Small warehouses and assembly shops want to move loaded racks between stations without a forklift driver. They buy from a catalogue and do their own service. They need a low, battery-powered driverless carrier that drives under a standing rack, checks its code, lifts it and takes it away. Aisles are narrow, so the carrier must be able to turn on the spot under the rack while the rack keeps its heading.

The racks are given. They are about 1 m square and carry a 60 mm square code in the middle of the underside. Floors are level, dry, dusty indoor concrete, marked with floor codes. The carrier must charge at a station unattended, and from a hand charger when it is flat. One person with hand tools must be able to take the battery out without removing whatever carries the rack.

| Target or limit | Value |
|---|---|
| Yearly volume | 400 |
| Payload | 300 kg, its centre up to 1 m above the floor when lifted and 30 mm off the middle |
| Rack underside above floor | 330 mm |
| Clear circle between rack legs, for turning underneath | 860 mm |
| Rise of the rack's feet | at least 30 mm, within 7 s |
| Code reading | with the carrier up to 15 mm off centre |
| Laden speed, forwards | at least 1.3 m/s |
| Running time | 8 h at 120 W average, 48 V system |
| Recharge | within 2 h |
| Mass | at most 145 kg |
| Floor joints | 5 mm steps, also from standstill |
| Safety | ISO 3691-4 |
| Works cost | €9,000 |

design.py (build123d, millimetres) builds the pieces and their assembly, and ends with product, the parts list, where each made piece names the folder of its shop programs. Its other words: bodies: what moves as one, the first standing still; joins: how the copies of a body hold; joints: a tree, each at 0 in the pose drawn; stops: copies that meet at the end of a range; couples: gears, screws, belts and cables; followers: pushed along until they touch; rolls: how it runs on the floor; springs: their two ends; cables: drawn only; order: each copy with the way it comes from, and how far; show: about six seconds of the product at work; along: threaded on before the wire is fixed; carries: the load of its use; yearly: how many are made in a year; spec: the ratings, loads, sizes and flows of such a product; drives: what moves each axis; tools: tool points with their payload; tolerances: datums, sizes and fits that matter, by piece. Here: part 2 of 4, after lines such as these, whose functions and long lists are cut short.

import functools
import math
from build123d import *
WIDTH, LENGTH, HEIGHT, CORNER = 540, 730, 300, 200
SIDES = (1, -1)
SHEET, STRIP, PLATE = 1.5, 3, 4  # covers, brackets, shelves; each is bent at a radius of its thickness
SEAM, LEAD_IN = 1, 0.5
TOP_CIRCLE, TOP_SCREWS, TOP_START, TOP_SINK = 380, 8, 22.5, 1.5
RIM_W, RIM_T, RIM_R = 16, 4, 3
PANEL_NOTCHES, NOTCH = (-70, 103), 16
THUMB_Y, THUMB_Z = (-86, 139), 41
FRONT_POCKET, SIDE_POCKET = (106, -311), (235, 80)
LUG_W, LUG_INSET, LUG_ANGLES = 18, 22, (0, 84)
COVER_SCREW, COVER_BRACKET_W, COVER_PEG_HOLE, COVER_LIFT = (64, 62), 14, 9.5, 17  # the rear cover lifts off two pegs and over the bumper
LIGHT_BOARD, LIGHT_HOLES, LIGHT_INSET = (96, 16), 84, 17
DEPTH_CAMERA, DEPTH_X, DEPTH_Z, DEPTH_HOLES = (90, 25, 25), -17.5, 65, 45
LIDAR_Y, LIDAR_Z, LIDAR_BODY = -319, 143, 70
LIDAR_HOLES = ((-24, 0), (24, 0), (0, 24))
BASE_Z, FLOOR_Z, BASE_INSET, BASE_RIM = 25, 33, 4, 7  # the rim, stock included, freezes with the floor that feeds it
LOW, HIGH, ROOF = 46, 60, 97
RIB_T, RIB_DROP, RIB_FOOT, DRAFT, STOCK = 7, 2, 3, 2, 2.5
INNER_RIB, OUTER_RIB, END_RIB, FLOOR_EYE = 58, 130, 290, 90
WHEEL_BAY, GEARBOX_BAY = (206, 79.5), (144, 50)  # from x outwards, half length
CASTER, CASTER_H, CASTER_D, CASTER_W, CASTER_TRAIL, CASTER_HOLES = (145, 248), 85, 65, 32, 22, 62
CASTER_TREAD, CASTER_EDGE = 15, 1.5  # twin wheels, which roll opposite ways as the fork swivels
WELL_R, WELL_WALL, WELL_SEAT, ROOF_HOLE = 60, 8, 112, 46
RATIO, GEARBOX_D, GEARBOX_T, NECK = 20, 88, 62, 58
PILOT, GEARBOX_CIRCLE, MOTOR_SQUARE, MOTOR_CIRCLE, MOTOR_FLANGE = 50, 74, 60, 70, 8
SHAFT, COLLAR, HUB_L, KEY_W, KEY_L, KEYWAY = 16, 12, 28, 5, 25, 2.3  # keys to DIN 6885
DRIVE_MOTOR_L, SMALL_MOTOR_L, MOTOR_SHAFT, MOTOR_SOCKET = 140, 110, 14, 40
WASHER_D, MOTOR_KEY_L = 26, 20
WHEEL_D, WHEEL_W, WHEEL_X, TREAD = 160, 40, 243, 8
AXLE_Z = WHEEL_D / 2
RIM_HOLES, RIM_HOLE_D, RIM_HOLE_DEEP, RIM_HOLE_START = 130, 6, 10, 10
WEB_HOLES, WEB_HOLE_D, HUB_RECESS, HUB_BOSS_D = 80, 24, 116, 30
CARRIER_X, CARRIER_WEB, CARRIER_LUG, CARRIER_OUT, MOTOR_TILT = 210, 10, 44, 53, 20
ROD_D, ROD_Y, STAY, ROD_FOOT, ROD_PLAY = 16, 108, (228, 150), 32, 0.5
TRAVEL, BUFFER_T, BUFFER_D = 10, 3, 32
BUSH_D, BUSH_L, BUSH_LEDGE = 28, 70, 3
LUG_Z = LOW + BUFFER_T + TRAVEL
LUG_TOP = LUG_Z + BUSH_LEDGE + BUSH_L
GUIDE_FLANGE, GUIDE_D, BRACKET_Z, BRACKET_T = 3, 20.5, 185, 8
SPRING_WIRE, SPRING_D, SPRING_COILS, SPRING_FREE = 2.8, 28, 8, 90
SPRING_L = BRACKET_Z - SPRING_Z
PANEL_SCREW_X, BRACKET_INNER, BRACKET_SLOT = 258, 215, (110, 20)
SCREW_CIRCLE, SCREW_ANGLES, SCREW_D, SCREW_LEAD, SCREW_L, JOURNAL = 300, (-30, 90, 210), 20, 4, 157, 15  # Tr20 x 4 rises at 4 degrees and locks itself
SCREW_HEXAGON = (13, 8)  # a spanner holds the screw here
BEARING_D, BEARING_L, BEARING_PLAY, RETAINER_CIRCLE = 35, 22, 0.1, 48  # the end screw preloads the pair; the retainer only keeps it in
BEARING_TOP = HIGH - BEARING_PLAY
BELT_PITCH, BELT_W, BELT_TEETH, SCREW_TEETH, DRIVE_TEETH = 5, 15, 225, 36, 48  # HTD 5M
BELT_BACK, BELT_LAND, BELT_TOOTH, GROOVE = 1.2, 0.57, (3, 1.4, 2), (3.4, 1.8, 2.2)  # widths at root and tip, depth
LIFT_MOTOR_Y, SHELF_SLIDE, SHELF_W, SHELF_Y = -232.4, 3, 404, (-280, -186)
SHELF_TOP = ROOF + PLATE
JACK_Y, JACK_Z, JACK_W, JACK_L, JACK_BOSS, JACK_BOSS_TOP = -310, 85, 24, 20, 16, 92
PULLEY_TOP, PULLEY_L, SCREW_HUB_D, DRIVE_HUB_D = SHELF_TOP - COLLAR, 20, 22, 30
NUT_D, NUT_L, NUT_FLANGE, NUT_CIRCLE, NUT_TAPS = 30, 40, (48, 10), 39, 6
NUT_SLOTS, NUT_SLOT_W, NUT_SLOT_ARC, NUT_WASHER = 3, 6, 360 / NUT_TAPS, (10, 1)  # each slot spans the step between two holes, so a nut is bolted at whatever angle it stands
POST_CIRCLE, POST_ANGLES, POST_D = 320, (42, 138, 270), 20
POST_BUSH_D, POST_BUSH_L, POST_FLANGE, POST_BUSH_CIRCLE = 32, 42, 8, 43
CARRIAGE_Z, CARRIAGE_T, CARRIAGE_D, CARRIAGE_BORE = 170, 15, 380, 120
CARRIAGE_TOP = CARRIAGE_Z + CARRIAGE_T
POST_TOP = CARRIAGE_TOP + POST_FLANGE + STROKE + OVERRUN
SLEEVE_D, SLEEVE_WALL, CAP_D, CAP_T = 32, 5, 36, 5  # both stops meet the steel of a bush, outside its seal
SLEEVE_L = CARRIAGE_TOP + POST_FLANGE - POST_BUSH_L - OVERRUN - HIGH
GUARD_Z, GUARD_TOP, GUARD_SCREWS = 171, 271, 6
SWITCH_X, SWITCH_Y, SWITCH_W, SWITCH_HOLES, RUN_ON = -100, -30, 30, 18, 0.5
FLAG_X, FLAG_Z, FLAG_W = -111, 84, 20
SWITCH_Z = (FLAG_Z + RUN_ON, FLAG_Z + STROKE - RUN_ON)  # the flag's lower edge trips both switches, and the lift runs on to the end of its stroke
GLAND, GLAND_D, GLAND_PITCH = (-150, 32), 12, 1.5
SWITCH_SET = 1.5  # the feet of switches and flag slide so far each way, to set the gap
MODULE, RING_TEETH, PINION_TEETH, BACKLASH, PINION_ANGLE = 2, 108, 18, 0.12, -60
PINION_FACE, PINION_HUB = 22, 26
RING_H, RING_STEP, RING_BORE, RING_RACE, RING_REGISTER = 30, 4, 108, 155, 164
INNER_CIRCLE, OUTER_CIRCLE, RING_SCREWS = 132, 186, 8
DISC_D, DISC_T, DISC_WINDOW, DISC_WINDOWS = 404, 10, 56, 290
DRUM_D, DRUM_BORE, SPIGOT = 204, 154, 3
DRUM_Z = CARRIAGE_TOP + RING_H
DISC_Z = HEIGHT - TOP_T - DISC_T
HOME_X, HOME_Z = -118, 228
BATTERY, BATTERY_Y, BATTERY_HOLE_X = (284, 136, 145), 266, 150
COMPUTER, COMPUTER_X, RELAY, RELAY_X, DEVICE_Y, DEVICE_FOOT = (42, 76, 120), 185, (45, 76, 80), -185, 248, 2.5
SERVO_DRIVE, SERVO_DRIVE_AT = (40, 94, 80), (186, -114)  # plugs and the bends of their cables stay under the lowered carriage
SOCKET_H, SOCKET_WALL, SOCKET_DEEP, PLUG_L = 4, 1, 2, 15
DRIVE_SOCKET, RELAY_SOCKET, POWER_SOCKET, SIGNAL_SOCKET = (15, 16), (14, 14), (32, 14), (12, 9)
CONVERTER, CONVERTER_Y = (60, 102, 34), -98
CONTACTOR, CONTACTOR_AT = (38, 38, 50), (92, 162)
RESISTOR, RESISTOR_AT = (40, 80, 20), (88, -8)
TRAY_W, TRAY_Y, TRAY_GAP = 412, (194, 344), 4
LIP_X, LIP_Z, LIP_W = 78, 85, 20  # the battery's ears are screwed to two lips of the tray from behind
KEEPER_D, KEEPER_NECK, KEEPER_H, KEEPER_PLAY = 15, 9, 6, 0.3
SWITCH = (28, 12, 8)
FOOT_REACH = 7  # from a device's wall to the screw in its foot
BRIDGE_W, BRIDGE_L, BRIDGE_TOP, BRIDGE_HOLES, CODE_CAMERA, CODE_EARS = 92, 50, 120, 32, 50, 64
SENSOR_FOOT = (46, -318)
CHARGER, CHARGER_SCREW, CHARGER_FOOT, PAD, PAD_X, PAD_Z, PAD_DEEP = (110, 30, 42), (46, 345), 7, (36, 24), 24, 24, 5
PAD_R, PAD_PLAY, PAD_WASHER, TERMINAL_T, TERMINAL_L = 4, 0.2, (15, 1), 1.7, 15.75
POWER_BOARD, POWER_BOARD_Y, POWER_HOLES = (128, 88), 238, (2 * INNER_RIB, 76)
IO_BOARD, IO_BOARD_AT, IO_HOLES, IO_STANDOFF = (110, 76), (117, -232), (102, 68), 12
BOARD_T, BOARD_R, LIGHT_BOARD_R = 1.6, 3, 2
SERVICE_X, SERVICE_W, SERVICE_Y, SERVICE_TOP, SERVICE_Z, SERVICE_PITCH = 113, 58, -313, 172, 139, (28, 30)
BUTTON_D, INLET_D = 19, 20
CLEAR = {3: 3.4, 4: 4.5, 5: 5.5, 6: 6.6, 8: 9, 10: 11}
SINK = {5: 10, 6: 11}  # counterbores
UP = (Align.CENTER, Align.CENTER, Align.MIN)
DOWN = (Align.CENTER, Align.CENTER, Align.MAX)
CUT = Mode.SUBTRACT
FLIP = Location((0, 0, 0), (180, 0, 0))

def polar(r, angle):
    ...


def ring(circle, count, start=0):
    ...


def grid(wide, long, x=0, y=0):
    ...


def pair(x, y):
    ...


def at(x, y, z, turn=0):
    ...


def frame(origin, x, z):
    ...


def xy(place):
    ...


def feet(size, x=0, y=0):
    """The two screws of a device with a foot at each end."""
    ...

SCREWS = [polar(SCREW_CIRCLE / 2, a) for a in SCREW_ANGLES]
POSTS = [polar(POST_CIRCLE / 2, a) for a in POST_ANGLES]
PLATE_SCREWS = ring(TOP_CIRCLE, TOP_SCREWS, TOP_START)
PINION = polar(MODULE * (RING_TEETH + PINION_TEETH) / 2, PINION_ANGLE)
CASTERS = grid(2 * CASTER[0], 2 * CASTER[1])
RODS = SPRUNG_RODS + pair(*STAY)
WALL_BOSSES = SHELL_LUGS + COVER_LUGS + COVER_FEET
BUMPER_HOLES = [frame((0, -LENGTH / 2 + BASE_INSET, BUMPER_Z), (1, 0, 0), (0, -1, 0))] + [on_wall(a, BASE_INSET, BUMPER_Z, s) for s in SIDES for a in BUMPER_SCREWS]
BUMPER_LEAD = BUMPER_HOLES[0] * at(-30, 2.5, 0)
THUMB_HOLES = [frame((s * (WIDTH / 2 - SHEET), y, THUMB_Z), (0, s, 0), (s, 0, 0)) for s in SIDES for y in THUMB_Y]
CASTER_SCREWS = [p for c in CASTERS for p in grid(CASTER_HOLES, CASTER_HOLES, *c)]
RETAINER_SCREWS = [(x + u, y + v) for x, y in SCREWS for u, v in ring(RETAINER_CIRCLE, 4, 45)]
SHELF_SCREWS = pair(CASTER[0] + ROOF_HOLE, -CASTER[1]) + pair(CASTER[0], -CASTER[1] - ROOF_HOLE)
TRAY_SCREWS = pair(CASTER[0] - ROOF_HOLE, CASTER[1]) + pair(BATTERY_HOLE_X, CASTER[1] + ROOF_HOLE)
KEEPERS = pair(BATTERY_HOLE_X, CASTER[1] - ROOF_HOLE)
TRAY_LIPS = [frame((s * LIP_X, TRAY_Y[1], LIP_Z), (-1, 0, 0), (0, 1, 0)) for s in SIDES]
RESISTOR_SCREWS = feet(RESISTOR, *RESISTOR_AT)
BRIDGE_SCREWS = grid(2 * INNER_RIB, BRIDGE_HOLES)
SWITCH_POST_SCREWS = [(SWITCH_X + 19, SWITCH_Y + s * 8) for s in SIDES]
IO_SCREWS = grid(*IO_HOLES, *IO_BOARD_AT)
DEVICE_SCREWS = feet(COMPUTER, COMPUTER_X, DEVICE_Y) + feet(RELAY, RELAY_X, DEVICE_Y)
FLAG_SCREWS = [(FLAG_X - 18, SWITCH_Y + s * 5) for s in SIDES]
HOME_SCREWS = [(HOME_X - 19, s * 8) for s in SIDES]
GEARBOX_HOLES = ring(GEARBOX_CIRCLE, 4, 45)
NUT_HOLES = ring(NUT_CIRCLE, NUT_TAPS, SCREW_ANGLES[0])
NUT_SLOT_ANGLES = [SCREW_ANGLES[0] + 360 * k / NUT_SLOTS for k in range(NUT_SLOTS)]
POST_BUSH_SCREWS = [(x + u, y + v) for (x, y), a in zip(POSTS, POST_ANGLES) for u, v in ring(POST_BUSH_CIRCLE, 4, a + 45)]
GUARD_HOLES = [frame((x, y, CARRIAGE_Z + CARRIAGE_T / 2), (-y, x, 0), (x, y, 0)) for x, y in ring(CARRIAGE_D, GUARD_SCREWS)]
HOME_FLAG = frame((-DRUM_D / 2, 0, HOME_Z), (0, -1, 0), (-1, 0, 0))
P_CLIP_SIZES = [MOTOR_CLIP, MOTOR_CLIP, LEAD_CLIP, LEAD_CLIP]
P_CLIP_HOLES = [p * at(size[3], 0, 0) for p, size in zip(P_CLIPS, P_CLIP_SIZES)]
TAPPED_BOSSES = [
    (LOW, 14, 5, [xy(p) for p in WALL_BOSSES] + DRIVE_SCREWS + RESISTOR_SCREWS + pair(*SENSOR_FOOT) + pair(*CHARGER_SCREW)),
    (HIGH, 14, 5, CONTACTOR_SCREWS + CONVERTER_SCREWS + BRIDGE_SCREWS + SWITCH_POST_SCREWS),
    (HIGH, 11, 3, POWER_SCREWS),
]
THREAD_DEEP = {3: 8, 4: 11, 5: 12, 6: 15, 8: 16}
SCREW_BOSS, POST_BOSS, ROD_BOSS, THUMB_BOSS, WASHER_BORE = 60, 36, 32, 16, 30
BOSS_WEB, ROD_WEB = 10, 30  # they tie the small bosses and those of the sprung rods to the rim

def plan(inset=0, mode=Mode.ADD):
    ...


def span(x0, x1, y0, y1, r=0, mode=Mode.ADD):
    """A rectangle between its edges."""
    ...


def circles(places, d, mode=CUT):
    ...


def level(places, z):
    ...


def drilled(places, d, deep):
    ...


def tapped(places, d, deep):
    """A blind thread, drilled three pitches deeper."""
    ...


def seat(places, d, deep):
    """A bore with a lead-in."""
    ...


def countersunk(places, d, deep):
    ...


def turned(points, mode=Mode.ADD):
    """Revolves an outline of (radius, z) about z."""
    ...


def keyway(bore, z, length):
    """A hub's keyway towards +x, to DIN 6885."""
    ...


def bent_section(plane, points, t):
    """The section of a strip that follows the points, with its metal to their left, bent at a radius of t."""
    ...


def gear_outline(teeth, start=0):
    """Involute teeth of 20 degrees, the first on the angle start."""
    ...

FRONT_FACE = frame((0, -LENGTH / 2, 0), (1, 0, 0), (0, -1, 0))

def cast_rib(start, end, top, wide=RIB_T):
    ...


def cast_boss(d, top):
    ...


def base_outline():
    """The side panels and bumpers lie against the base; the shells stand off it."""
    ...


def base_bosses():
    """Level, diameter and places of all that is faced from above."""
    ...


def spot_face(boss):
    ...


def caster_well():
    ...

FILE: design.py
@functools.cache
def base_casting():
    """The base as it leaves the sand."""
    low, high, edge = LOW - RIB_DROP, HIGH - RIB_DROP, WIDTH / 2 - BASE_INSET - BASE_RIM / 2
    with BuildPart() as hollow:
        with BuildSketch(Plane.XY.offset(FLOOR_Z)):
            plan(BASE_INSET + BASE_RIM)
        extrude(amount=low - FLOOR_Z, taper=-DRAFT)
        fillet(hollow.edges().group_by(Axis.Z)[0], RIB_FOOT)
    with BuildSketch(Plane.XY.offset(BASE_Z)) as outline:
        RectangleRounded(WIDTH + 2 * (STOCK - SHEET) + 1, LENGTH + 2 * (STOCK - BASE_INSET) + 1, CORNER)
    with BuildPart() as casting:
        extrude(outline.sketch, amount=low - BASE_Z, taper=DRAFT)
        add(hollow.part, mode=CUT)
        ribs = [cast_rib((-OUTER_RIB, y), (OUTER_RIB, y), high) for y in (-END_RIB, POSTS[2][1], SCREWS[0][1], INNER_RIB, SCREWS[1][1], END_RIB)]
        for s in SIDES:
            ribs += [cast_rib((s * INNER_RIB, -END_RIB), (s * INNER_RIB, END_RIB), high), cast_rib((s * OUTER_RIB, -CASTER[1]), (s * OUTER_RIB, CASTER[1]), high)]
            ribs += [cast_rib((s * OUTER_RIB, y), (s * edge, y), low) for y in (-ROD_Y, ROD_Y, STAY[1])]
            ribs += [cast_rib((s * WHEEL_X, y), (s * edge, y), low, ROD_WEB) for y in (-ROD_Y, ROD_Y)]
            ribs += [cast_rib((s * WHEEL_X, y), (s * WIDTH / 2, y), LOW + 1, THUMB_BOSS) for y in THUMB_Y]
            ribs += [cast_rib(*feet(CONTACTOR, s * CONTACTOR_AT[0], CONTACTOR_AT[1]), high), cast_rib(*feet(SERVO_DRIVE, s * SERVO_DRIVE_AT[0], SERVO_DRIVE_AT[1]), low)]
        lone = zip((*RESISTOR_SCREWS, SWITCH_POST_SCREWS[0]), (INNER_RIB, SCREWS[0][1], SCREWS[0][1]))
        ribs += [cast_rib((x, y), (x, cross_rib), low) for (x, y), cross_rib in lone]  # a boss is fed through its rib as it freezes
        ribs += [cast_rib(xy(p), xy(p * at(0, 0, LUG_INSET - BASE_INSET - BASE_RIM / 2)), low, BOSS_WEB) for p in WALL_BOSSES]
        ribs += [cast_rib((x, y), (x, LENGTH / 2 - BASE_INSET - BASE_RIM / 2), low, BOSS_WEB) for x, y in pair(*CHARGER_SCREW)]
        add(ribs)
        with Locations((0, -END_RIB)):  # the belt's jack screw bears on this
            add(cast_boss(JACK_BOSS, JACK_BOSS_TOP))
        add([at(x, y, 0) * cast_boss(d, z + STOCK) for z, d, places in base_bosses() for x, y in places])
        extrude(outline.sketch, amount=ROOF, taper=DRAFT, mode=Mode.INTERSECT)
        with Locations(*CASTERS):
            add(caster_well(), mode=CUT)
        with BuildSketch(Plane.XY.offset(BASE_Z)):
            Circle(FLOOR_EYE / 2)  # the floor camera looks through here
        extrude(amount=HIGH, taper=-DRAFT, mode=CUT)
        for x, half in (WHEEL_BAY, GEARBOX_BAY):
            with BuildSketch(Plane.XY.offset(BASE_Z)):
                for s in SIDES:
                    span(s * x, s * WIDTH, -half, half, 8)
            extrude(amount=HIGH, taper=-DRAFT, mode=CUT)
    return casting.part


ROOF_THREADS = [(6, CASTER_SCREWS + SHELF_SCREWS), (5, TRAY_SCREWS + KEEPERS)]
RIM_THREADS = [at(0, 0, 0, turn) * p for turn in (0, 180) for p in BUMPER_HOLES]
LEAD_HOLES, LEAD_HOLE_D = [at(0, 0, 0, turn) * BUMPER_LEAD for turn in (0, 180)], 5


def make_base():
    under = lambda places, z=BASE_Z: [p * FLIP for p in level(places, z)]
    with BuildPart() as milled:
        extrude(Plane.XY.offset(BASE_Z) * base_outline(), amount=ROOF, dir=(0, 0, 1))
        chamfer(milled.edges().group_by(Axis.Z)[0], LEAD_IN)
    with BuildPart() as base:
        add(base_casting())
        add(milled.part, mode=Mode.INTERSECT)
        for z, d, places in base_bosses():
            drilled(under(places, z), spot_face(d), ROOF)
        drilled(level(CASTERS, CASTER_H), WELL_SEAT, CASTER_H)
        for z, _, d, places in TAPPED_BOSSES:
            tapped(level(places, z), d, THREAD_DEEP[d])
        for d, places in ROOF_THREADS:
            drilled(level(places, ROOF), d, ROOF - CASTER_H)
        tapped(level(RETAINER_SCREWS, HIGH), 4, THREAD_DEEP[4])
        seat(level(SCREWS, HIGH), BEARING_D, BEARING_L + BEARING_PLAY)
        seat(under(SCREWS), WASHER_BORE, HIGH)
        seat(level(RODS, LOW), ROD_D, LOW - ROD_FOOT)
        seat(level(POSTS, HIGH), POST_D, HIGH - ROD_FOOT)
        countersunk(under(RODS + POSTS), 8, ROD_FOOT - BASE_Z)
        tapped(THUMB_HOLES, 5, THREAD_DEEP[5])
        drilled(RIM_THREADS, 4, BASE_RIM + RIB_FOOT)
        drilled(LEAD_HOLES, LEAD_HOLE_D, BASE_RIM + RIB_FOOT)
    return base.part


# Casters: the plate's top is at z = 0

def make_caster_plate():
    with BuildPart() as plate:
        with BuildSketch():
            RectangleRounded(CASTER_HOLES + 14, CASTER_HOLES + 14, 7)
            circles(grid(CASTER_HOLES, CASTER_HOLES), CLEAR[6])
        extrude(amount=-5)
        turned([(0, -5), (31, -5), (31, -9), (8, -9), (8, -15), (12, -15), (12, -17), (0, -17)])  # upper race and king pin
    return plate.part


CASTER_AXLE = frame((0, -CASTER_TRAIL, CASTER_D / 2 - CASTER_H), (0, 1, 0), (1, 0, 0))


def make_caster_fork():
    gap, crown = CASTER_W / 2 + 1, -14.9
    with BuildPart() as fork:
        with BuildSketch(Plane.YZ):
            circles([(-CASTER_TRAIL, CASTER_D / 2 - CASTER_H)], 22, Mode.ADD)
            span(-24, 24, crown, crown + 2)
            make_hull()
        extrude(amount=gap + 4, both=True)
        with Locations((0, 0, crown)):
            Box(2 * gap, 2 * CASTER_H, CASTER_H, align=DOWN, mode=CUT)
            Cylinder(32, 5.85, align=UP)  # lower race
            Cylinder(8.05, 6, align=UP, mode=CUT)
        with BuildSketch(Plane(CASTER_AXLE)):
            Circle(4)
        extrude(amount=gap + 4, both=True)
        with Locations(CASTER_AXLE):
            Cylinder(8, CASTER_W - 2 * CASTER_TREAD - 0.2)  # spacer between the wheels
        for s in SIDES:  # the axle's head and nut
            with BuildSketch(Plane(CASTER_AXLE).offset(s * (gap + 4))):
                RegularPolygon(6.5, 6, major_radius=False)
            extrude(amount=s * 4)
    return fork.part


def make_caster_wheel():
    with BuildPart() as wheel:
        Cylinder(CASTER_D / 2, CASTER_TREAD)
        fillet(wheel.edges().filter_by(GeomType.CIRCLE), CASTER_EDGE)
        Cylinder(11, CASTER_TREAD / 2 + 0.9, align=UP)  # the hub stands out towards the fork
        Cylinder(4.03, 2 * CASTER_W, mode=CUT)
    return wheel.part


# Gearmotors: the gearbox's mounting face is at z = 0 and its motor lies towards +x

def motor_seat(side=1):
    """The motor's flange on the gearbox; its socket looks towards +y or -y."""
    return frame((NECK, 0, -GEARBOX_T / 2), (0, side, 0), (-1, 0, 0))


MOTOR_HOLES = ring(MOTOR_CIRCLE, 4, 45)


def make_gearbox_case():
    with BuildPart() as case:
        Cylinder(GEARBOX_D / 2, GEARBOX_T, align=DOWN)
        chamfer(case.edges().filter_by(GeomType.CIRCLE), 1)
        Cylinder(PILOT / 2 - 0.02, PLATE, align=UP)
        chamfer(case.edges().group_by(Axis.Z)[-1], 0.5)
        with BuildSketch(Plane(motor_seat())):
            RectangleRounded(MOTOR_SQUARE, MOTOR_SQUARE, 4)
        extrude(amount=NECK / 2)
        turned([(0, PLATE), (11.03, PLATE), (11.03, -5.95), (15.03, -5.95), (15.03, -16.05), (11.03, -16.05), (11.03, -54), (0, -54)], CUT)
        inward = motor_seat() * FLIP
        drilled([inward], PILOT, 3.5)
        drilled([inward], 20.06, NECK)
        drilled([inward * at(0, 0, -7.95)], 26.06, 8.1)
        drilled([inward * p for p in level(MOTOR_HOLES, 0)], 5, 11)
        drilled(level(GEARBOX_HOLES, 0), 6, 14)
    return case.part


def make_gearbox_input():
    """In the motor's frame."""
    with BuildPart() as sleeve:
        turned([(7.5, 4), (10, 4), (10, 8), (13, 8), (13, 16), (10, 16), (10, NECK - 14), (4, NECK - 11.1), (0, NECK - 11.1), (0, 31), (MOTOR_SHAFT / 2, 31), (MOTOR_SHAFT / 2, 4.5)])
        keyway(MOTOR_SHAFT, 4, 27)
    return sleeve.part


def key_slot(shaft, z):
    with BuildSketch(Plane.YZ.offset(shaft / 2)) as slot:
        with Locations((0, z)):
            SlotOverall(KEY_L, KEY_W, rotation=90)
    extrude(slot.sketch, amount=-3, mode=CUT)


def key_place(shaft, z):
    return frame((shaft / 2 - 3, 0, z), (0, 0, 1), (1, 0, 0))


def make_gearbox_output():
    end = COLLAR + HUB_L - 0.5
    with BuildPart() as shaft:
        turned([(0, -52), (11, -52), (11, -16), (15, -16), (15, -6), (11, -6), (11, COLLAR), (SHAFT / 2, COLLAR), (SHAFT / 2, end - 0.5), (SHAFT / 2 - 0.5, end), (0, end)])
        key_slot(SHAFT, COLLAR + HUB_L / 2)
        drilled([at(0, 0, end)], 6, 15)
    return shaft.part


def make_key():
    with BuildPart() as key:
        with BuildSketch():
            SlotOverall(KEY_L, KEY_W)
        extrude(amount=KEY_W)
    return key.part


def make_servo_case(length):
    """The flange is at z = 0; brake and encoder lie at the back, under the socket."""
    with BuildPart() as case:
        with BuildSketch():
            RectangleRounded(MOTOR_SQUARE, MOTOR_SQUARE, 4)
            circles(MOTOR_HOLES, CLEAR[5])
        extrude(amount=-MOTOR_FLANGE)
        with BuildSketch():
            Rectangle(MOTOR_SQUARE, MOTOR_SQUARE)
            circles(grid(MOTOR_SQUARE, MOTOR_SQUARE), 27)
        extrude(amount=-length)
        chamfer(case.edges().group_by(Axis.Z)[0], 1.5)
        Cylinder(PILOT / 2 - 0.02, 3, align=UP)
        with Locations((MOTOR_SQUARE / 2, 0, MOTOR_SOCKET - length)):
            Box(15, 28, 26, align=(Align.MIN, Align.CENTER, Align.MAX))
        bore, core = MOTOR_SHAFT / 2 + 0.03, 17.3
        turned([(0, 3), (bore, 3), (bore, -15.95), (core, -15.95), (core, 59.95 - length), (bore, 59.95 - length), (bore, 8 - length), (0, 8 - length)], CUT)
    return case.part


def make_servo_rotor(length):
    with BuildPart() as rotor:
        r = MOTOR_SHAFT / 2
        turned([(0, 30), (r - 0.5, 30), (r, 29.5), (r, -16), (17, -16), (17, 60 - length), (r, 60 - length), (r, 10 - length), (0, 10 - length)])
        with BuildSketch(Plane.YZ):  # its key
            with Locations((0, 17)):
                SlotOverall(MOTOR_KEY_L, KEY_W, rotation=90)
        extrude(amount=r + 2)
    return rotor.part


def make_end_washer():
    """Holds a hub on its gearbox, or a lead screw in its bearings."""
    with BuildPart() as washer:
        with BuildSketch():
            Circle(WASHER_D / 2)
            Circle(CLEAR[6] / 2, mode=CUT)
        extrude(amount=PLATE)
    return washer.part


# Wheels and suspension

HUB_D = WHEEL_D - 2 * TREAD
HUB_BOSS = WHEEL_X - WHEEL_W / 2 - CARRIER_X - COLLAR
WEB_PLACES, RIM_PLACES = ring(WEB_HOLES, 6), ring(RIM_HOLES, 6, RIM_HOLE_START)


def make_wheel_hub():
    """Its seat on the shaft's collar is at z = 0."""
    r, out, bore, dish = HUB_D / 2, HUB_BOSS + WHEEL_W, SHAFT / 2, HUB_RECESS / 2
    with BuildPart() as hub:
        turned([(bore + LEAD_IN, 0), (HUB_BOSS_D / 2, 0), (HUB_BOSS_D / 2 + HUB_BOSS, HUB_BOSS), (r, HUB_BOSS), (r, out), (dish + 1, out), (dish, out - 1), (dish, HUB_L + 2), (dish - 2, HUB_L), (bore + LEAD_IN, HUB_L), (bore, HUB_L - LEAD_IN), (bore, LEAD_IN)])
        keyway(SHAFT, 0, HUB_L)
        drilled(level(WEB_PLACES, HUB_L), WEB_HOLE_D, HUB_L)
        drilled(level(RIM_PLACES, out), RIM_HOLE_D, RIM_HOLE_DEEP)
    return hub.part


def make_tyre():
    """Moulded onto the hub; its middle is at z = 0."""
    crown = WHEEL_W / 2 * math.tan(math.radians(1))
    with BuildPart() as tyre:
        with BuildSketch(Plane.XZ) as section:
            Polygon((HUB_D / 2, -WHEEL_W / 2), (WHEEL_D / 2 - crown, -WHEEL_W / 2), (WHEEL_D / 2, 0), (WHEEL_D / 2 - crown, WHEEL_W / 2), (HUB_D / 2, WHEEL_W / 2), align=None)
            fillet(section.vertices().group_by(Axis.X)[1], 4)
        revolve(axis=Axis.Z)
    return tyre.part


LUG_Y = (LUG_Z - AXLE_Z, LUG_TOP - AXLE_Z)
LUG_OUT, STEP_R = WHEEL_X - CARRIER_X, 2
CARRIER_HOLES = [p for tilt in (MOTOR_TILT, -MOTOR_TILT) for p in ring(GEARBOX_CIRCLE, 4, 45 + tilt)]  # for the left and the right side
BUSH_SEATS = [frame((s * ROD_Y, LUG_Y[1], LUG_OUT), (1, 0, 0), (0, 1, 0)) for s in SIDES]


def carrier_casting():
    """The gearbox's face will be at z = 0, and y is up."""
    end, stock, nose = ROD_Y + CARRIER_LUG / 2, STOCK + 1.5, CARRIER_OUT - LUG_OUT
    with BuildSketch(Plane.XY.offset(-STOCK)) as outline:
        span(-end - 1, end + 1, LUG_Y[0] - stock, LUG_Y[1] + stock, 3)
        Circle(GEARBOX_D / 2 + 3)
        fillet(outline.vertices().filter_by(lambda v: abs(v.X) < GEARBOX_D / 2 and v.Y < 0 and abs(v.Y - LUG_Y[0] + stock) < 0.1), 12)
    with BuildPart() as casting:
        with BuildSketch(Plane.XZ) as section:
            span(-end - 1, end + 1, -STOCK, CARRIER_WEB)
            for s in SIDES:
                Polygon(*[(s * x, z) for x, z in ((end + 1, 0), (ROD_Y + nose, CARRIER_OUT), (ROD_Y - nose, CARRIER_OUT), (end - CARRIER_LUG, 0))][::s], align=None)
            fillet(section.vertices().group_by(Axis.Y)[-1], nose - 2)
            fillet(section.vertices().filter_by(lambda v: abs(v.Y - CARRIER_WEB) < 0.1 and abs(v.X) < ROD_Y), 4)
        extrude(amount=GEARBOX_D, both=True)
        extrude(outline.sketch, amount=CARRIER_OUT + 2 * STOCK, dir=(0, 0, 1), taper=DRAFT, mode=Mode.INTERSECT)
    return casting.part


def make_wheel_carrier():
    with BuildPart() as carrier:
        add(carrier_casting())
        with BuildSketch():
            span(-WIDTH, WIDTH, -WIDTH, WIDTH)
        extrude(amount=-STOCK, mode=CUT)
        with BuildSketch():  # the lugs' ends, for the spring guides and the buffers
            span(-WIDTH, WIDTH, LUG_Y[1], WIDTH)
            for s in SIDES:
                span(s * (ROD_Y - CARRIER_LUG), s * WIDTH, -WIDTH, LUG_Y[0], STEP_R)
        extrude(amount=CARRIER_OUT, mode=CUT)
        seat([FLIP], PILOT, CARRIER_WEB)
        countersunk(level(CARRIER_HOLES, CARRIER_WEB), 6, CARRIER_WEB)
        seat(BUSH_SEATS, BUSH_D, BUSH_L)
        drilled(BUSH_SEATS, ROD_D + 2, LUG_TOP)
    return carrier.part


def make_wheel_bush():
    """A sliding fit in its bore, set in retaining compound."""
    with BuildPart() as bush:
        Cylinder(BUSH_D / 2 - 0.01, BUSH_L, align=UP)
        chamfer(bush.edges().filter_by(GeomType.CIRCLE), 0.6)
        Cylinder(ROD_D / 2 + 0.02, BUSH_L, align=UP, mode=CUT)
    return bush.part


ROD_L, POST_L = BRACKET_Z - ROD_FOOT, POST_TOP - ROD_FOOT


def shaft_with_tapped_ends(d, length, top_thread):
    with BuildPart() as shaft:
        Cylinder(d / 2, length, align=UP)
        chamfer(shaft.edges().filter_by(GeomType.CIRCLE), 1)
        tapped([FLIP], 8, THREAD_DEEP[8])
        tapped([at(0, 0, length)], top_thread, THREAD_DEEP[top_thread])
    return shaft.part


def make_suspension_rod():
    return shaft_with_tapped_ends(ROD_D, ROD_L, 8)


def make_buffer():
    with BuildPart() as buffer:
        with BuildSketch():
            Circle(BUFFER_D / 2)
            Circle((ROD_D + ROD_PLAY) / 2, mode=CUT)
        extrude(amount=BUFFER_T)
    return buffer.part


GUIDE_L = BRACKET_Z - TRAVEL - LUG_TOP


def make_spring_guide():
    """Its flange seats the spring, and its sleeve ends the wheel's rise."""
    bore, r, flange = (ROD_D + ROD_PLAY) / 2, GUIDE_D / 2, BUFFER_D / 2
    with BuildPart() as guide:
        turned([(bore, 0), (flange, 0), (flange, GUIDE_FLANGE), (r, GUIDE_FLANGE), (r, GUIDE_L - LEAD_IN), (r - LEAD_IN, GUIDE_L), (bore, GUIDE_L)])
    return guide.part


def make_spring():
    """4.9 N/mm, 196 N as fitted, so the empty chassis stays on its casters over the whole travel; the coil is drawn as its envelope"""
    with BuildPart() as spring:
        Cylinder(SPRING_D / 2, SPRING_L, align=UP)
        Cylinder(SPRING_D / 2 - SPRING_WIRE, SPRING_L, align=UP, mode=CUT)
    return spring.part


BRACKET_SLOT_X = WHEEL_X - 4
BRACKET_TAPS = [(PANEL_SCREW_X, y) for y in PANEL_NOTCHES] + [SIDE_POCKET]


def make_top_bracket():
    """Drawn for the left side; the right one is the same, turned over."""
    inner, outer, front, rear = BRACKET_INNER, WIDTH / 2 - 5, -ROD_Y - 16, STAY[1] + 14
    with BuildPart() as bracket:
        with BuildSketch() as outline:
            Polygon((inner, front + 50), (inner + 14, front), (outer, front), (outer, rear - 34), (STAY[0] + 14, rear), (inner, rear), align=None)
            fillet(outline.vertices(), 8)
            with Locations((BRACKET_SLOT_X, 0)):
                SlotOverall(*BRACKET_SLOT, rotation=90, mode=CUT)
            circles([(WHEEL_X, ROD_Y), (WHEEL_X, -ROD_Y), STAY], CLEAR[8])
            circles(BRACKET_TAPS, 5)
        extrude(amount=BRACKET_T)
    return bracket.part


# Lift

JOURNAL_L = PULLEY_TOP - BEARING_TOP + BEARING_L - 0.5
SCREW_KEY_Z = -(PULLEY_TOP - BEARING_TOP) / 2


def make_lead_screw():
    """Its shoulder is at z = 0."""
    r, j = SCREW_D / 2, JOURNAL / 2
    with BuildPart() as screw:
        turned([(0, -JOURNAL_L), (j - 0.5, -JOURNAL_L), (j, 0.5 - JOURNAL_L), (j, 0), (r, 0), (r, SCREW_L - 2), (r - 2, SCREW_L), (0, SCREW_L)])
        hexagon(*SCREW_HEXAGON, z=SCREW_L)
        key_slot(JOURNAL, SCREW_KEY_Z)
        drilled([at(0, 0, -JOURNAL_L) * FLIP], 6, THREAD_DEEP[6])
    return screw.part


def make_lead_nut():
    """The seat of its tapped flange is at z = 0."""
    with BuildPart() as nut:
        with BuildSketch():
            Circle(NUT_FLANGE[0] / 2)
            circles(NUT_HOLES, 5)
        extrude(amount=-NUT_FLANGE[1])
        Cylinder(NUT_D / 2, NUT_L, align=DOWN)
        Cylinder(SCREW_D / 2, NUT_L, align=DOWN, mode=CUT)
    return nut.part


def raceway(r, heights, ball, mode):
    with Locations(*[(0, 0, z) for z in heights]):
        Torus(r, ball / 2, mode=mode)


def make_bearing_inner():
    """A pair of 7202, back to back; the balls are drawn as rings"""
    with BuildPart() as bearing:
        turned([(JOURNAL / 2, 0), (11, 0), (11, BEARING_L), (JOURNAL / 2, BEARING_L)])
        raceway(12.5, (BEARING_L / 4, 3 * BEARING_L / 4), 6, Mode.ADD)
    return bearing.part


def make_bearing_outer():
    with BuildPart() as bearing:
        turned([(14, 0), (BEARING_D / 2, 0), (BEARING_D / 2, BEARING_L), (14, BEARING_L)])
        raceway(12.5, (BEARING_L / 4, 3 * BEARING_L / 4), 6.06, CUT)
    return bearing.part


def make_bearing_retainer():
    with BuildPart() as retainer:
        with BuildSketch():
            Circle(SCREW_BOSS / 2)
            Circle(WASHER_BORE / 2, mode=CUT)
            circles(ring(RETAINER_CIRCLE, 4, 45), CLEAR[4])
        extrude(amount=STRIP)
    return retainer.part


def pitch_radius(teeth):
    return teeth * BELT_PITCH / math.tau


def toothed_pulley(teeth, bore, hub, length):
    """The teeth lie between two flanges from z = 0 up; the hub ends at the length."""
    tip = pitch_radius(teeth) - BELT_LAND
    corners = [(-GROOVE[0] / 2, tip), (-GROOVE[1] / 2, tip - GROOVE[2]), (GROOVE[1] / 2, tip - GROOVE[2]), (GROOVE[0] / 2, tip)]
    with BuildPart() as pulley:
        with BuildSketch():
            Polygon(*[polar(r, 360 * k / teeth + math.degrees(along / tip)) for k in range(teeth) for along, r in corners], align=None)
        extrude(amount=PULLEY_L)
        with Locations((0, 0, 0), (0, 0, PULLEY_L - 1.5)):
            Cylinder(tip + 3, 1.5, align=UP)
        Cylinder(hub / 2, length, align=UP)
        Cylinder(bore / 2, length, align=UP, mode=CUT)
        keyway(bore, 0, length)
    return pulley.part


def make_screw_pulley():
    return toothed_pulley(SCREW_TEETH, JOURNAL, SCREW_HUB_D, PULLEY_TOP - BEARING_TOP)


def make_drive_pulley():
    return toothed_pulley(DRIVE_TEETH, SHAFT, DRIVE_HUB_D, HUB_L)


def belt_wraps():
    """For each pulley, counterclockwise: centre, pitch radius, the angle where the belt meets it, the angle that it wraps, and the run that follows."""
    pulleys = [(Vector(0, LIFT_MOTOR_Y), pitch_radius(DRIVE_TEETH))] + [(Vector(p), pitch_radius(SCREW_TEETH)) for p in SCREWS]
    runs = [(b - a, r - s) for (a, r), (b, s) in zip(pulleys, pulleys[1:] + pulleys[:1])]
    leaves = [math.atan2(way.Y, way.X) - math.acos(step / way.length) for way, step in runs]
    return [(c, r, leaves[k - 1], (leaves[k] - leaves[k - 1]) % math.tau, math.sqrt(way.length ** 2 - step ** 2)) for k, ((c, r), (way, step)) in enumerate(zip(pulleys, runs))]


WRAPS = belt_wraps()
BELT_STARTS = [sum(r * wrap + run for _, r, _, wrap, run in WRAPS[:k]) for k in range(len(WRAPS) + 1)]
TOOTH_STEP = BELT_STARTS[-1] / BELT_TEETH
PULLEY_TURNS = [math.degrees(meets + (-start % TOOTH_STEP) / r) for (_, r, meets, _, _), start in zip(WRAPS, BELT_STARTS)]  # a groove under each tooth


def on_belt(along, out):
    along %= BELT_STARTS[-1]
    start, (centre, r, meets, wrap, _) = [(s, w) for s, w in zip(BELT_STARTS, WRAPS) if s <= along][-1]
    turn = min((along - start) / r, wrap)
    normal = Vector(math.cos(meets + turn), math.sin(meets + turn))
    return centre + normal * (r + out) + Vector(-normal.Y, normal.X) * (along - start - r * turn)


def make_belt():
    """The round HTD teeth have straight flanks here and on the pulleys"""
    root, tip, deep = BELT_TOOTH
    corners = [(-root / 2, -BELT_LAND), (-tip / 2, -BELT_LAND - deep), (tip / 2, -BELT_LAND - deep), (root / 2, -BELT_LAND)]
    with BuildPart() as belt:
        with BuildSketch():
            with BuildLine():
                for (_, r, _, wrap, run), start in zip(WRAPS, BELT_STARTS):
                    ThreePointArc(*[on_belt(start + k * r * wrap / 2, BELT_BACK) for k in range(3)])
                    Line(on_belt(start + r * wrap, BELT_BACK), on_belt(start + r * wrap + run, BELT_BACK))
            make_face()
            Polygon(*[on_belt(k * TOOTH_STEP + along, out) for k in range(BELT_TEETH) for along, out in corners], align=None, mode=CUT)
        extrude(amount=BELT_W / 2, both=True)
    return belt.part


INLET, *SERVICE_BUTTONS = [frame((x, SERVICE_Y, z), (1, 0, 0), (0, -1, 0)) for x, z in grid(*SERVICE_PITCH, SERVICE_X, SERVICE_Z)]  # charging socket; power, reset, brake release
JACK = frame((0, JACK_Y, JACK_Z), (1, 0, 0), (0, -1, 0))
SHELF_GEARBOX = [(u, LIFT_MOTOR_Y + v) for u, v in GEARBOX_HOLES]
STANDOFF_HOLE = 4.2

def make_motor_shelf():
    """Bridges the front caster wells. A jack screw in the low tab draws it along its slots to tension the belt; the high tab holds the controls behind the hatch."""
    ear, tab = SHELF_SCREWS[-1][1] - 12, (SERVICE_X - SERVICE_W / 2, SERVICE_X + SERVICE_W / 2)
    side = [(SHELF_W / 2, SHELF_Y[1]), (SHELF_W / 2, SHELF_Y[0] + 10), (CASTER[0] + 14, ear + 2), (tab[0] - 10, ear + 2), (tab[0] - 30, SHELF_Y[0])]
    with BuildPart() as shelf:
        with BuildSketch(Plane.XY.offset(ROOF)) as outline:
            Polygon(*side[::-1], *[(-x, y) for x, y in side], align=None)
            fillet(outline.vertices(), 6)
            circles([(0, LIFT_MOTOR_Y)], PILOT + 0.3)
            circles(SHELF_GEARBOX, CLEAR[6])
            circles(IO_SCREWS, STANDOFF_HOLE)
            with Locations(*SHELF_SCREWS):
                SlotCenterToCenter(2 * SHELF_SLIDE, CLEAR[6], rotation=90, mode=CUT)
        extrude(amount=PLATE)
        extrude(bent_section(Plane.YZ.offset(tab[0]), [(SERVICE_Y, SERVICE_TOP), (SERVICE_Y, ROOF), (ear + 4, ROOF)], PLATE), amount=SERVICE_W, dir=(1, 0, 0))
        drilled(SERVICE_BUTTONS, BUTTON_D + 0.3, PLATE)
        drilled([INLET], INLET_D + 0.3, PLATE)
        extrude(bent_section(Plane.YZ, [(JACK_Y + PLATE, JACK_Z - 8), (JACK_Y + PLATE, ROOF), (SHELF_Y[0], ROOF)], PLATE), amount=JACK_W / 2, both=True)
        drilled([JACK], 6, PLATE)
    return shelf.part


def make_guide_post():
    return shaft_with_tapped_ends(POST_D, POST_L, 6)


def make_stop_sleeve():
    with BuildPart() as sleeve:
        Cylinder(SLEEVE_D / 2, SLEEVE_L, align=UP)
        Cylinder(SLEEVE_D / 2 - SLEEVE_WALL, SLEEVE_L, align=UP, mode=CUT)
    return sleeve.part


def make_post_cap():
    with BuildPart() as cap:
        with BuildSketch():
            Circle(CAP_D / 2)
            Circle(CLEAR[6] / 2, mode=CUT)
        extrude(amount=CAP_T)
    return cap.part


POST_BUSH_SINK = 5.1


def make_post_bush():
    """The flange's seat is at z = 0."""
    with BuildPart() as bush:
        low = POST_FLANGE - POST_BUSH_L
        turned([(POST_D / 2 + 0.02, low), (POST_BUSH_D / 2 - 0.6, low), (POST_BUSH_D / 2, low + 0.6), (POST_BUSH_D / 2, 0), (27, 0), (27, POST_FLANGE), (POST_D / 2 + 0.02, POST_FLANGE)])
        drilled(level(ring(POST_BUSH_CIRCLE, 4, 45), POST_FLANGE), CLEAR[5], POST_FLANGE)
        drilled(level(ring(POST_BUSH_CIRCLE, 4, 45), POST_FLANGE), 9, POST_BUSH_SINK)
    return bush.part


CARRIAGE_GEARBOX = [(PINION[0] + u, PINION[1] + v) for u, v in GEARBOX_HOLES]
INNER_SCREWS, OUTER_SCREWS = ring(INNER_CIRCLE, RING_SCREWS), ring(OUTER_CIRCLE, RING_SCREWS, TOP_START)
CARRIAGE_RIM = [at(0, 0, -CARRIAGE_Z) * p for p in GUARD_HOLES]
CARRIAGE_M5, CARRIAGE_M4 = POST_BUSH_SCREWS + [xy(P_CLIP_HOLES[0])], FLAG_SCREWS + HOME_SCREWS + [xy(P_CLIP_HOLES[2])]
NUT_SLOT_ARCS = [CenterArc(centre, NUT_CIRCLE / 2, middle - NUT_SLOT_ARC / 2, NUT_SLOT_ARC) for centre in SCREWS for middle in NUT_SLOT_ANGLES]
GEARBOX_SINK, SCREW_HOLE, GUARD_THREAD = 9, SCREW_D + 2, 12
POST_BUSH_HOLE = POST_BUSH_D + 0.5  # each bush lines itself up on its post before its screws are tightened


def make_carriage():
    top = lambda places: level(places, CARRIAGE_T)
    with BuildPart() as carriage:
        Cylinder(CARRIAGE_D / 2, CARRIAGE_T, align=UP)
        chamfer(carriage.edges().group_by(Axis.Z)[-1], LEAD_IN)
        seat(top([(0, 0)]), CARRIAGE_BORE, CARRIAGE_T)
        seat(top(POSTS), POST_BUSH_HOLE, CARRIAGE_T)
        seat(top([PINION]), PILOT, CARRIAGE_T)
        for places, d in ((SCREWS, SCREW_HOLE), (CARRIAGE_GEARBOX, CLEAR[6]), (INNER_SCREWS, 8), (CARRIAGE_M5, 5), (CARRIAGE_M4, 4), ([GLAND], GLAND_D)):
            drilled(top(places), d, CARRIAGE_T)
        drilled(top(CARRIAGE_GEARBOX), SINK[6], GEARBOX_SINK)
        with BuildSketch():
            for arc in NUT_SLOT_ARCS:
                SlotArc(arc, NUT_SLOT_W)
        extrude(amount=CARRIAGE_T, dir=(0, 0, 1), mode=CUT)
        tapped(CARRIAGE_RIM, 4, GUARD_THREAD)
    return carriage.part


GUARD_SEAM = 180 / GUARD_SCREWS


def make_lift_guard():
    """An open ring that springs over the carriage; it closes the gap between deck and plate."""
    with BuildPart() as guard:
        with BuildSketch(Plane.XY.offset(GUARD_Z)):
            Circle(CARRIAGE_D / 2 + SHEET)
            Circle(CARRIAGE_D / 2, mode=CUT)
            with Locations(at(*polar(CARRIAGE_D / 2, 180 - GUARD_SEAM), 0, -GUARD_SEAM)):
                Rectangle(4 * SHEET, SEAM, mode=CUT)
        extrude(amount=GUARD_TOP - GUARD_Z)
        drilled([p * at(0, 0, SHEET + 1) for p in GUARD_HOLES], CLEAR[5], SHEET + 2)
    return guard.part


def switch_holes(heights):
    return [frame((0, s * SWITCH_HOLES / 2, z), (0, 1, 0), (-1, 0, 0)) for z in heights for s in SIDES]


def angle_bracket(high, wide, foot_holes, hole, switches=()):
    """Its back is at x = 0 and its foot points to +x."""
    with BuildPart() as bracket:
        extrude(bent_section(Plane.XZ, [(0, high), (0, 0), (foot_holes[0][0] + 8, 0)], STRIP), amount=wide / 2, both=True)
        with BuildSketch():
            with Locations(*foot_holes):
                SlotCenterToCenter(2 * SWITCH_SET, hole)
        extrude(amount=STRIP, mode=CUT)
        if switches:
            drilled(switch_holes(switches), 3, STRIP)
    return bracket.part


def make_switch_post():
    return angle_bracket(SWITCH_Z[1] - HIGH + 8, SWITCH_W, [(x - SWITCH_X, y - SWITCH_Y) for x, y in SWITCH_POST_SCREWS], CLEAR[5], [z - HIGH for z in SWITCH_Z])


def make_lift_flag():
    return angle_bracket(CARRIAGE_Z - FLAG_Z, FLAG_W, [(FLAG_X - x, y - SWITCH_Y) for x, y in FLAG_SCREWS], CLEAR[4])


def make_home_bracket():
    return angle_bracket(HOME_Z - CARRIAGE_TOP + 8, SWITCH_W, [(HOME_X - x, y) for x, y in HOME_SCREWS], CLEAR[4], [HOME_Z - CARRIAGE_TOP])


COVER_THREAD = frame((0, 0, COVER_SCREW[1] - LOW), (0, 1, 0), (-1, 0, 0))


def make_cover_bracket():
    """The rear cover is screwed to it from behind."""
    with BuildPart() as bracket:
        add(angle_bracket(COVER_SCREW[1] - LOW + 8, COVER_BRACKET_W, [(LUG_INSET - SHEET, 0)], CLEAR[5]))
        drilled([COVER_THREAD], 5, STRIP)
    return bracket.part


def make_position_switch():
    with BuildPart() as switch:
        with BuildSketch():
            RectangleRounded(*SWITCH[:2], 1.5)
            circles(pair(SWITCH_HOLES / 2, 0), CLEAR[3])
        extrude(amount=SWITCH[2])
        drilled(level(pair(SWITCH_HOLES / 2, 0), SWITCH[2]), 6, SWITCH[2] - STRIP)
    return switch.part


# Turntable

RING_SINK = 9


def make_ring_inner():
    r, top = RING_RACE / 2 - 1, RING_H - RING_STEP
    with BuildPart() as inner:
        turned([(RING_BORE / 2, -SPIGOT), (CARRIAGE_BORE / 2 - 0.02, -SPIGOT), (CARRIAGE_BORE / 2 - 0.02, 0), (r, 0), (r, top), (RING_BORE / 2, top)])
        raceway(RING_RACE / 2, [RING_H / 2], 8, Mode.ADD)
        drilled(level(INNER_SCREWS, top), CLEAR[8], top)
        drilled(level(INNER_SCREWS, top), 14, RING_SINK)
    return inner.part


def make_ring_outer():
    with BuildPart() as outer:
        extrude(Plane.XY.offset(RING_STEP) * gear_outline(RING_TEETH, 180 / RING_TEETH), amount=RING_H - RING_STEP, dir=(0, 0, 1))
        drilled([at(0, 0, RING_H)], RING_RACE + 2, RING_H)
        drilled([at(0, 0, RING_H)], RING_REGISTER, SPIGOT + 0.5)
        raceway(RING_RACE / 2, [RING_H / 2], 8.06, CUT)
        drilled(level(OUTER_SCREWS, RING_H), 8, RING_H)
    return outer.part


def make_pinion():
    with BuildPart() as pinion:
        extrude(Plane.XY.offset(HUB_L - PINION_FACE) * gear_outline(PINION_TEETH), amount=PINION_FACE, dir=(0, 0, 1))
        Cylinder(PINION_HUB / 2, HUB_L, align=UP)
        seat([FLIP], SHAFT, HUB_L)
        keyway(SHAFT, 0, HUB_L)
    return pinion.part


DRUM_H = DISC_Z - DRUM_Z
DRUM_SPIGOT = RING_REGISTER - 0.1
DRUM_FLAG, FLAG_THREAD = at(0, 0, -DRUM_Z) * HOME_FLAG, 17.5


def make_drum():
    """A spigot at each end centres it in the slewing ring and the disc."""
    r, bore, spigot = DRUM_D / 2, DRUM_BORE / 2, DRUM_SPIGOT / 2
    end = [(bore, -SPIGOT), (spigot - LEAD_IN, -SPIGOT), (spigot, LEAD_IN - SPIGOT), (spigot, 0), (r - LEAD_IN, 0), (r, LEAD_IN)]
    with BuildPart() as drum:
        turned(end + [(x, DRUM_H - z) for x, z in end[::-1]])
        drilled(level(OUTER_SCREWS, DRUM_H), CLEAR[8], DRUM_H)
        tapped([DRUM_FLAG], 6, FLAG_THREAD)
    return drum.part


def make_disc():
    with BuildPart() as disc:
        with BuildSketch():
            Circle(DISC_D / 2)
            Circle(RING_REGISTER / 2 + 0.15, mode=CUT)
            circles(OUTER_SCREWS, CLEAR[8])
            circles(ring(DISC_WINDOWS, TOP_SCREWS), DISC_WINDOW)
            circles(PLATE_SCREWS, 10)
        extrude(amount=DISC_T)
    return disc.part


# Carriers of the electrics

TRAY_THREADS = [at(0, 0, -ROOF) * p for p in TRAY_LIPS]


def make_battery_tray():
    back = TRAY_Y[1] - 2 * PLATE - 2
    with BuildPart() as tray:
        with BuildSketch() as outline:
            span(-TRAY_W / 2, TRAY_W / 2, TRAY_Y[0], back, 6)
            plan(RIM_W, Mode.INTERSECT)
            span(-POWER_BOARD[0] / 2 - TRAY_GAP, POWER_BOARD[0] / 2 + TRAY_GAP, 0, POWER_BOARD_Y + POWER_BOARD[1] / 2 + TRAY_GAP, 6, CUT)  # the power board is reached and changed through here
            circles(KEEPERS, CLEAR[5])
            circles(DEVICE_SCREWS, 3)
        extrude(amount=PLATE)
        for s in SIDES:
            extrude(bent_section(Plane.YZ.offset(s * LIP_X), [(back, 0), (TRAY_Y[1] - PLATE, 0), (TRAY_Y[1] - PLATE, LIP_Z - ROOF - 8)], PLATE), amount=LIP_W / 2, both=True)
        drilled(TRAY_THREADS, 6, PLATE)
        countersunk(level(TRAY_SCREWS, PLATE), 5, PLATE)
    return tray.part


def make_keeper():
    """A fork of the battery's flange slides under its head."""
    bore, neck, head, under = CLEAR[5] / 2, KEEPER_NECK / 2, KEEPER_D / 2, STRIP + KEEPER_PLAY
    with BuildPart() as keeper:
        turned([(bore, 0), (neck, 0), (neck, under), (head - LEAD_IN, under), (head, under + LEAD_IN), (head, KEEPER_H), (bore, KEEPER_H)])
    return keeper.part


BRIDGE_THREADS = {size[4]: at(0, 0, -HIGH) * hole for size, hole in zip(P_CLIP_SIZES[1::2], P_CLIP_HOLES[1::2])}


def make_camera_bridge():
    x, foot, top = BRIDGE_W / 2 - STRIP, INNER_RIB + 8, BRIDGE_TOP - HIGH - STRIP
    with BuildPart() as bridge:
        extrude(bent_section(Plane.XZ, [(-foot, 0), (-x, 0), (-x, top), (x, top), (x, 0), (foot, 0)], STRIP), amount=BRIDGE_L / 2, both=True)
        drilled(level(BRIDGE_SCREWS, STRIP), CLEAR[5], STRIP)
        drilled(level(pair(CODE_EARS / 2, 0), top + STRIP), CLEAR[4], STRIP)
        for d, place in BRIDGE_THREADS.items():
            drilled([place], d, STRIP)
    return bridge.part


SENSOR_WALL = -LENGTH / 2 + DEPTH_CAMERA[2]
DEPTH_PLACE = FRONT_FACE * at(DEPTH_X, DEPTH_Z, -DEPTH_CAMERA[2])
LIDAR_SCREWS = [(x, LIDAR_Y + y) for x, y in LIDAR_HOLES]


def make_sensor_bracket():
    """The depth camera sits on its web and the lidar on its top."""
    half, toe = SENSOR_FOOT[0] + 8, SENSOR_FOOT[1] + 8
    with BuildPart() as bracket:
        extrude(bent_section(Plane.YZ, [(LIDAR_Y + LIDAR_BODY / 2 - 3, LIDAR_Z), (SENSOR_WALL, LIDAR_Z), (SENSOR_WALL, LOW), (toe, LOW)], STRIP), amount=half, both=True)
        with BuildSketch(Plane.XY.offset(LIDAR_Z)):  # a driver passes the top to reach the feet
            for s in SIDES:
                span(s * LIDAR_BODY / 2, s * 2 * half, SENSOR_WALL + 3 * STRIP, 0, 3)
            circles(LIDAR_SCREWS, CLEAR[4], Mode.ADD)
        extrude(amount=-STRIP, mode=CUT)
        drilled(level(pair(*SENSOR_FOOT), LOW + STRIP), CLEAR[5], STRIP)
        drilled([DEPTH_PLACE * p for p in level(pair(DEPTH_HOLES / 2, 0), 0)], CLEAR[3], STRIP)
    return bracket.part


CHARGE_PADS = [frame((s * PAD_X, LENGTH / 2, LOW + PAD_Z), (-1, 0, 0), (0, 1, 0)) for s in SIDES]


def make_charging_block():
    with BuildPart() as block:
        with BuildSketch(Plane.XY.offset(LOW)):
            span(-CHARGER[0] / 2, CHARGER[0] / 2, LENGTH / 2 - CHARGER[1], LENGTH / 2)
        extrude(amount=CHARGER[2])
        for place in CHARGE_PADS:
            with BuildSketch(Plane(place)):
                RectangleRounded(PAD[0] + 2 * PAD_PLAY, PAD[1] + 2 * PAD_PLAY, PAD_R + PAD_PLAY)
            extrude(amount=-PAD_DEEP, mode=CUT)
        drilled(CHARGE_PADS, CLEAR[5], CHARGER[1])
        drilled(level(pair(*CHARGER_SCREW), LOW + CHARGER[2]), CLEAR[5], CHARGER[2])
        drilled(level(pair(*CHARGER_SCREW), LOW + CHARGER[2]), SINK[5], CHARGER[2] - CHARGER_FOOT)
    return block.part


def make_charging_pad():
    with BuildPart() as pad:
        with BuildSketch():
            RectangleRounded(*PAD, PAD_R)
        extrude(amount=-PAD_DEEP)
        countersunk([Location()], 5, PAD_DEEP)
    return pad.part


def bare_board(size, holes, r):
    with BuildPart() as board:
        with BuildSketch():
            RectangleRounded(*size, r)
            circles(holes, 3.2)
        extrude(amount=BOARD_T)
    return board.part


def make_power_board():
    return bare_board(POWER_BOARD, grid(*POWER_HOLES), BOARD_R)


def make_io_board():
    return bare_board(IO_BOARD, grid(*IO_HOLES), BOARD_R)


def make_light_board():
    return bare_board(LIGHT_BOARD, pair(LIGHT_HOLES / 2, 0), LIGHT_BOARD_R)


# Bought electrics

def footed_box(size, screw):
    with BuildSketch() as foot:
        SlotOverall(size[1] + 4 * FOOT_REACH, 2 * FOOT_REACH, rotation=90)
        circles(feet(size), CLEAR[screw])
    extrude(foot.sketch, amount=DEVICE_FOOT)
    with BuildSketch() as outline:
        RectangleRounded(*size[:2], 2)
    extrude(outline.sketch, amount=size[2])


def sockets(places, size):
    """Plain sockets that stand on the frames."""
    with Locations(*places):
        Box(*size, align=UP)
    with Locations(*[p * at(0, 0, size[2]) for p in places]):
        Box(size[0] - 2 * SOCKET_WALL, size[1] - 2 * SOCKET_WALL, SOCKET_DEEP, align=DOWN, mode=CUT)


def make_plug(socket):
    """It stands on the floor of its socket and grips the cable's sheath; key and latch are left off"""
    with BuildPart() as plug:
        with BuildSketch():
            RectangleRounded(*[v - 2 * SOCKET_WALL - 0.2 for v in socket], 1)
        extrude(amount=PLUG_L)
        chamfer(plug.edges().group_by(Axis.Z)[-1], 0.8)
    return plug.part


def seated(device, places):
    """The floors of a device's sockets."""
    return [device * p * at(0, 0, SOCKET_H - SOCKET_DEEP) for p in places]


DRIVE_SOCKETS = dict(zip(("speed", "wheel", "wheel encoder", "axis", "axis encoder", "supply", "stop", "bus", "resistor"),
                         level([(0, 36)] + [(x, y) for y in (18, 0, -18, -36) for x in (-8, 8)], SERVO_DRIVE[2])))


def make_servo_drive():
    with BuildPart() as drive:
        footed_box(SERVO_DRIVE, 5)
        with Locations(*[(s * SERVO_DRIVE[0] / 2, 0, SERVO_DRIVE[2] / 2) for s in SIDES]):  # cooling fins
            with GridLocations(0, 8, 1, 10):
                Box(8, 4, SERVO_DRIVE[2] - 20, mode=CUT)
        sockets(DRIVE_SOCKETS.values(), (*DRIVE_SOCKET, SOCKET_H))
    return drive.part


RESISTOR_SOCKET = at(-8, 26, RESISTOR[2])


def make_braking_resistor():
    with BuildPart() as resistor:
        footed_box(RESISTOR, 5)
        with Locations(*[(s * RESISTOR[0] / 2, 0, z) for s in SIDES for z in (5, 10, 15)]):  # cooling fins
            Box(6, RESISTOR[1], 2.5, mode=CUT)
        sockets([RESISTOR_SOCKET], (14, 10, SOCKET_H))
    return resistor.part


CONVERTER_SOCKETS = [frame((s * CONVERTER[0] / 2, s * 24, 14), (0, 1, 0), (s, 0, 0)) for s in SIDES]  # in, out


def make_converter():
    with BuildPart() as converter:
        footed_box(CONVERTER, 5)
        with Locations((0, 0, CONVERTER[2])):
            with GridLocations(7, 0, 8, 1):
                Box(3.5, CONVERTER[1], 8, align=DOWN, mode=CUT)
        sockets(CONVERTER_SOCKETS, (18, 10, SOCKET_H))
    return converter.part


def make_contactor():
    with BuildPart() as contactor:
        footed_box(CONTACTOR, 5)
        with Locations(*level(pair(10, 0), CONTACTOR[2])):  # main terminals and the wall between them
            Cylinder(5, 4, align=UP)
        with Locations((0, 0, CONTACTOR[2])):
            Box(2, 30, 9, align=UP)
    return contactor.part


# Each socket with its width and height: three RJ45 and a USB-A on the side; two terminal plugs, two SMA and the loudspeaker's plug in front
COMPUTER_SOCKETS = {
    **{name: (frame((COMPUTER[0] / 2, y, z), (0, 1, 0), (1, 0, 0)), size) for name, y, z, size in
       (("upper camera", -26, 108, (18, 16)), ("lower camera", -26, 88, (18, 16)), ("lidar", -4, 108, (18, 16)), ("depth camera", -4, 88, (16, 8)))},
    **{name: (frame((x, -COMPUTER[1] / 2, z), (1, 0, 0), (0, -1, 0)), size) for name, x, z, size in
       (("board", 10.5, 113, (18, 10)), ("battery", -10.5, 113, (18, 10)), ("left antenna", 14, 98, (10, 10)), ("right antenna", 0, 98, (10, 10)), ("loudspeaker", -14, 98, (10, 10)))},
}


def make_computer():
    with BuildPart() as computer:
        footed_box(COMPUTER, 3)
        with Locations((-COMPUTER[0] / 2, 0, 8)):  # cooling fins
            with GridLocations(0, 7, 1, 9):
                Box(12, 3.5, COMPUTER[2] - 30, align=UP, mode=CUT)
        for place, size in COMPUTER_SOCKETS.values():
            sockets([place], (*size, SOCKET_H))
    return computer.part


RELAY_SOCKETS = dict(zip(("right drive", "right speed", "left speed", "board", "lidar", "left drive", "front stop", "release", "charge contactor", "front edge", "pilot", "drive contactor", "rear stop", "rear edge", "power board"),
                         level([(x, y) for y in (-30, -15, 0, 15, 30) for x in (-15, 0, 15)], RELAY[2])))


def make_safety_relay():
    with BuildPart() as relay:
        footed_box(RELAY, 3)
        sockets(RELAY_SOCKETS.values(), (*RELAY_SOCKET, SOCKET_H))
    return relay.part


OUTLET = (36, 18, 24)
BATTERY_OUTLET = frame((104, (BATTERY[1] + OUTLET[1]) / 2, 50), (1, 0, 0), (0, 0, -1))
BATTERY_SOCKETS = [BATTERY_OUTLET] + [BATTERY_OUTLET * at(s * OUTLET[0] / 4, 0, -OUTLET[2]) * FLIP for s in SIDES]  # power, on and off, bus


def make_battery():
    """Its flange has two forks in front and two ears behind. All three sockets are on the top and underside of a block at its rear, and are unplugged before it slides out."""
    half, ear = BATTERY_HOLE_X + 10, TRAY_Y[1] - BATTERY_Y
    with BuildPart() as battery:
        with BuildSketch():
            span(-half, half, -BATTERY[1] / 2 - 3, BATTERY[1] / 2 - 24, 2)
            with Locations(*[(x, y - BATTERY_Y - 10) for x, y in KEEPERS]):
                SlotCenterToCenter(20, KEEPER_NECK + 1, rotation=90, mode=CUT)
        extrude(amount=STRIP)
        for s in SIDES:
            extrude(bent_section(Plane.YZ.offset(s * LIP_X), [(0, 0), (ear, 0), (ear, LIP_Z - SHELF_TOP - 8)], STRIP), amount=LIP_W / 2, both=True)
        drilled([at(0, STRIP - BATTERY_Y, -SHELF_TOP) * p for p in TRAY_LIPS], CLEAR[6], STRIP)
        with BuildSketch():
            RectangleRounded(*BATTERY[:2], 6)
        extrude(amount=BATTERY[2])
        fillet(battery.edges().group_by(Axis.Z)[-1], 3)
        with Locations(*level(pair(BATTERY[0] / 2 - 30, 0), BATTERY[2])):  # grips
            Box(24, 90, 16, align=DOWN, mode=CUT)
        with Locations(BATTERY_OUTLET):
            Box(*OUTLET, align=DOWN)
        sockets([BATTERY_OUTLET], (*POWER_SOCKET, SOCKET_H))
        sockets(BATTERY_SOCKETS[1:], (*SIGNAL_SOCKET, SOCKET_H))
    return battery.part


def make_code_camera():
    with BuildPart() as camera:
        with BuildSketch():
            RectangleRounded(CODE_EARS + 12, 20, 4)
            circles(pair(CODE_EARS / 2, 0), CLEAR[4])
        extrude(amount=STRIP)
        with BuildSketch():
            RectangleRounded(CODE_CAMERA, CODE_CAMERA, 5)
        extrude(amount=32)
        turned([(0, 32), (11, 32), (11, 40), (8, 40), (7, 38), (0, 39)])
        with Locations(*level(ring(36, 8), 32)):  # ring light
            Cylinder(2.5, 1, align=UP)
    return camera.part
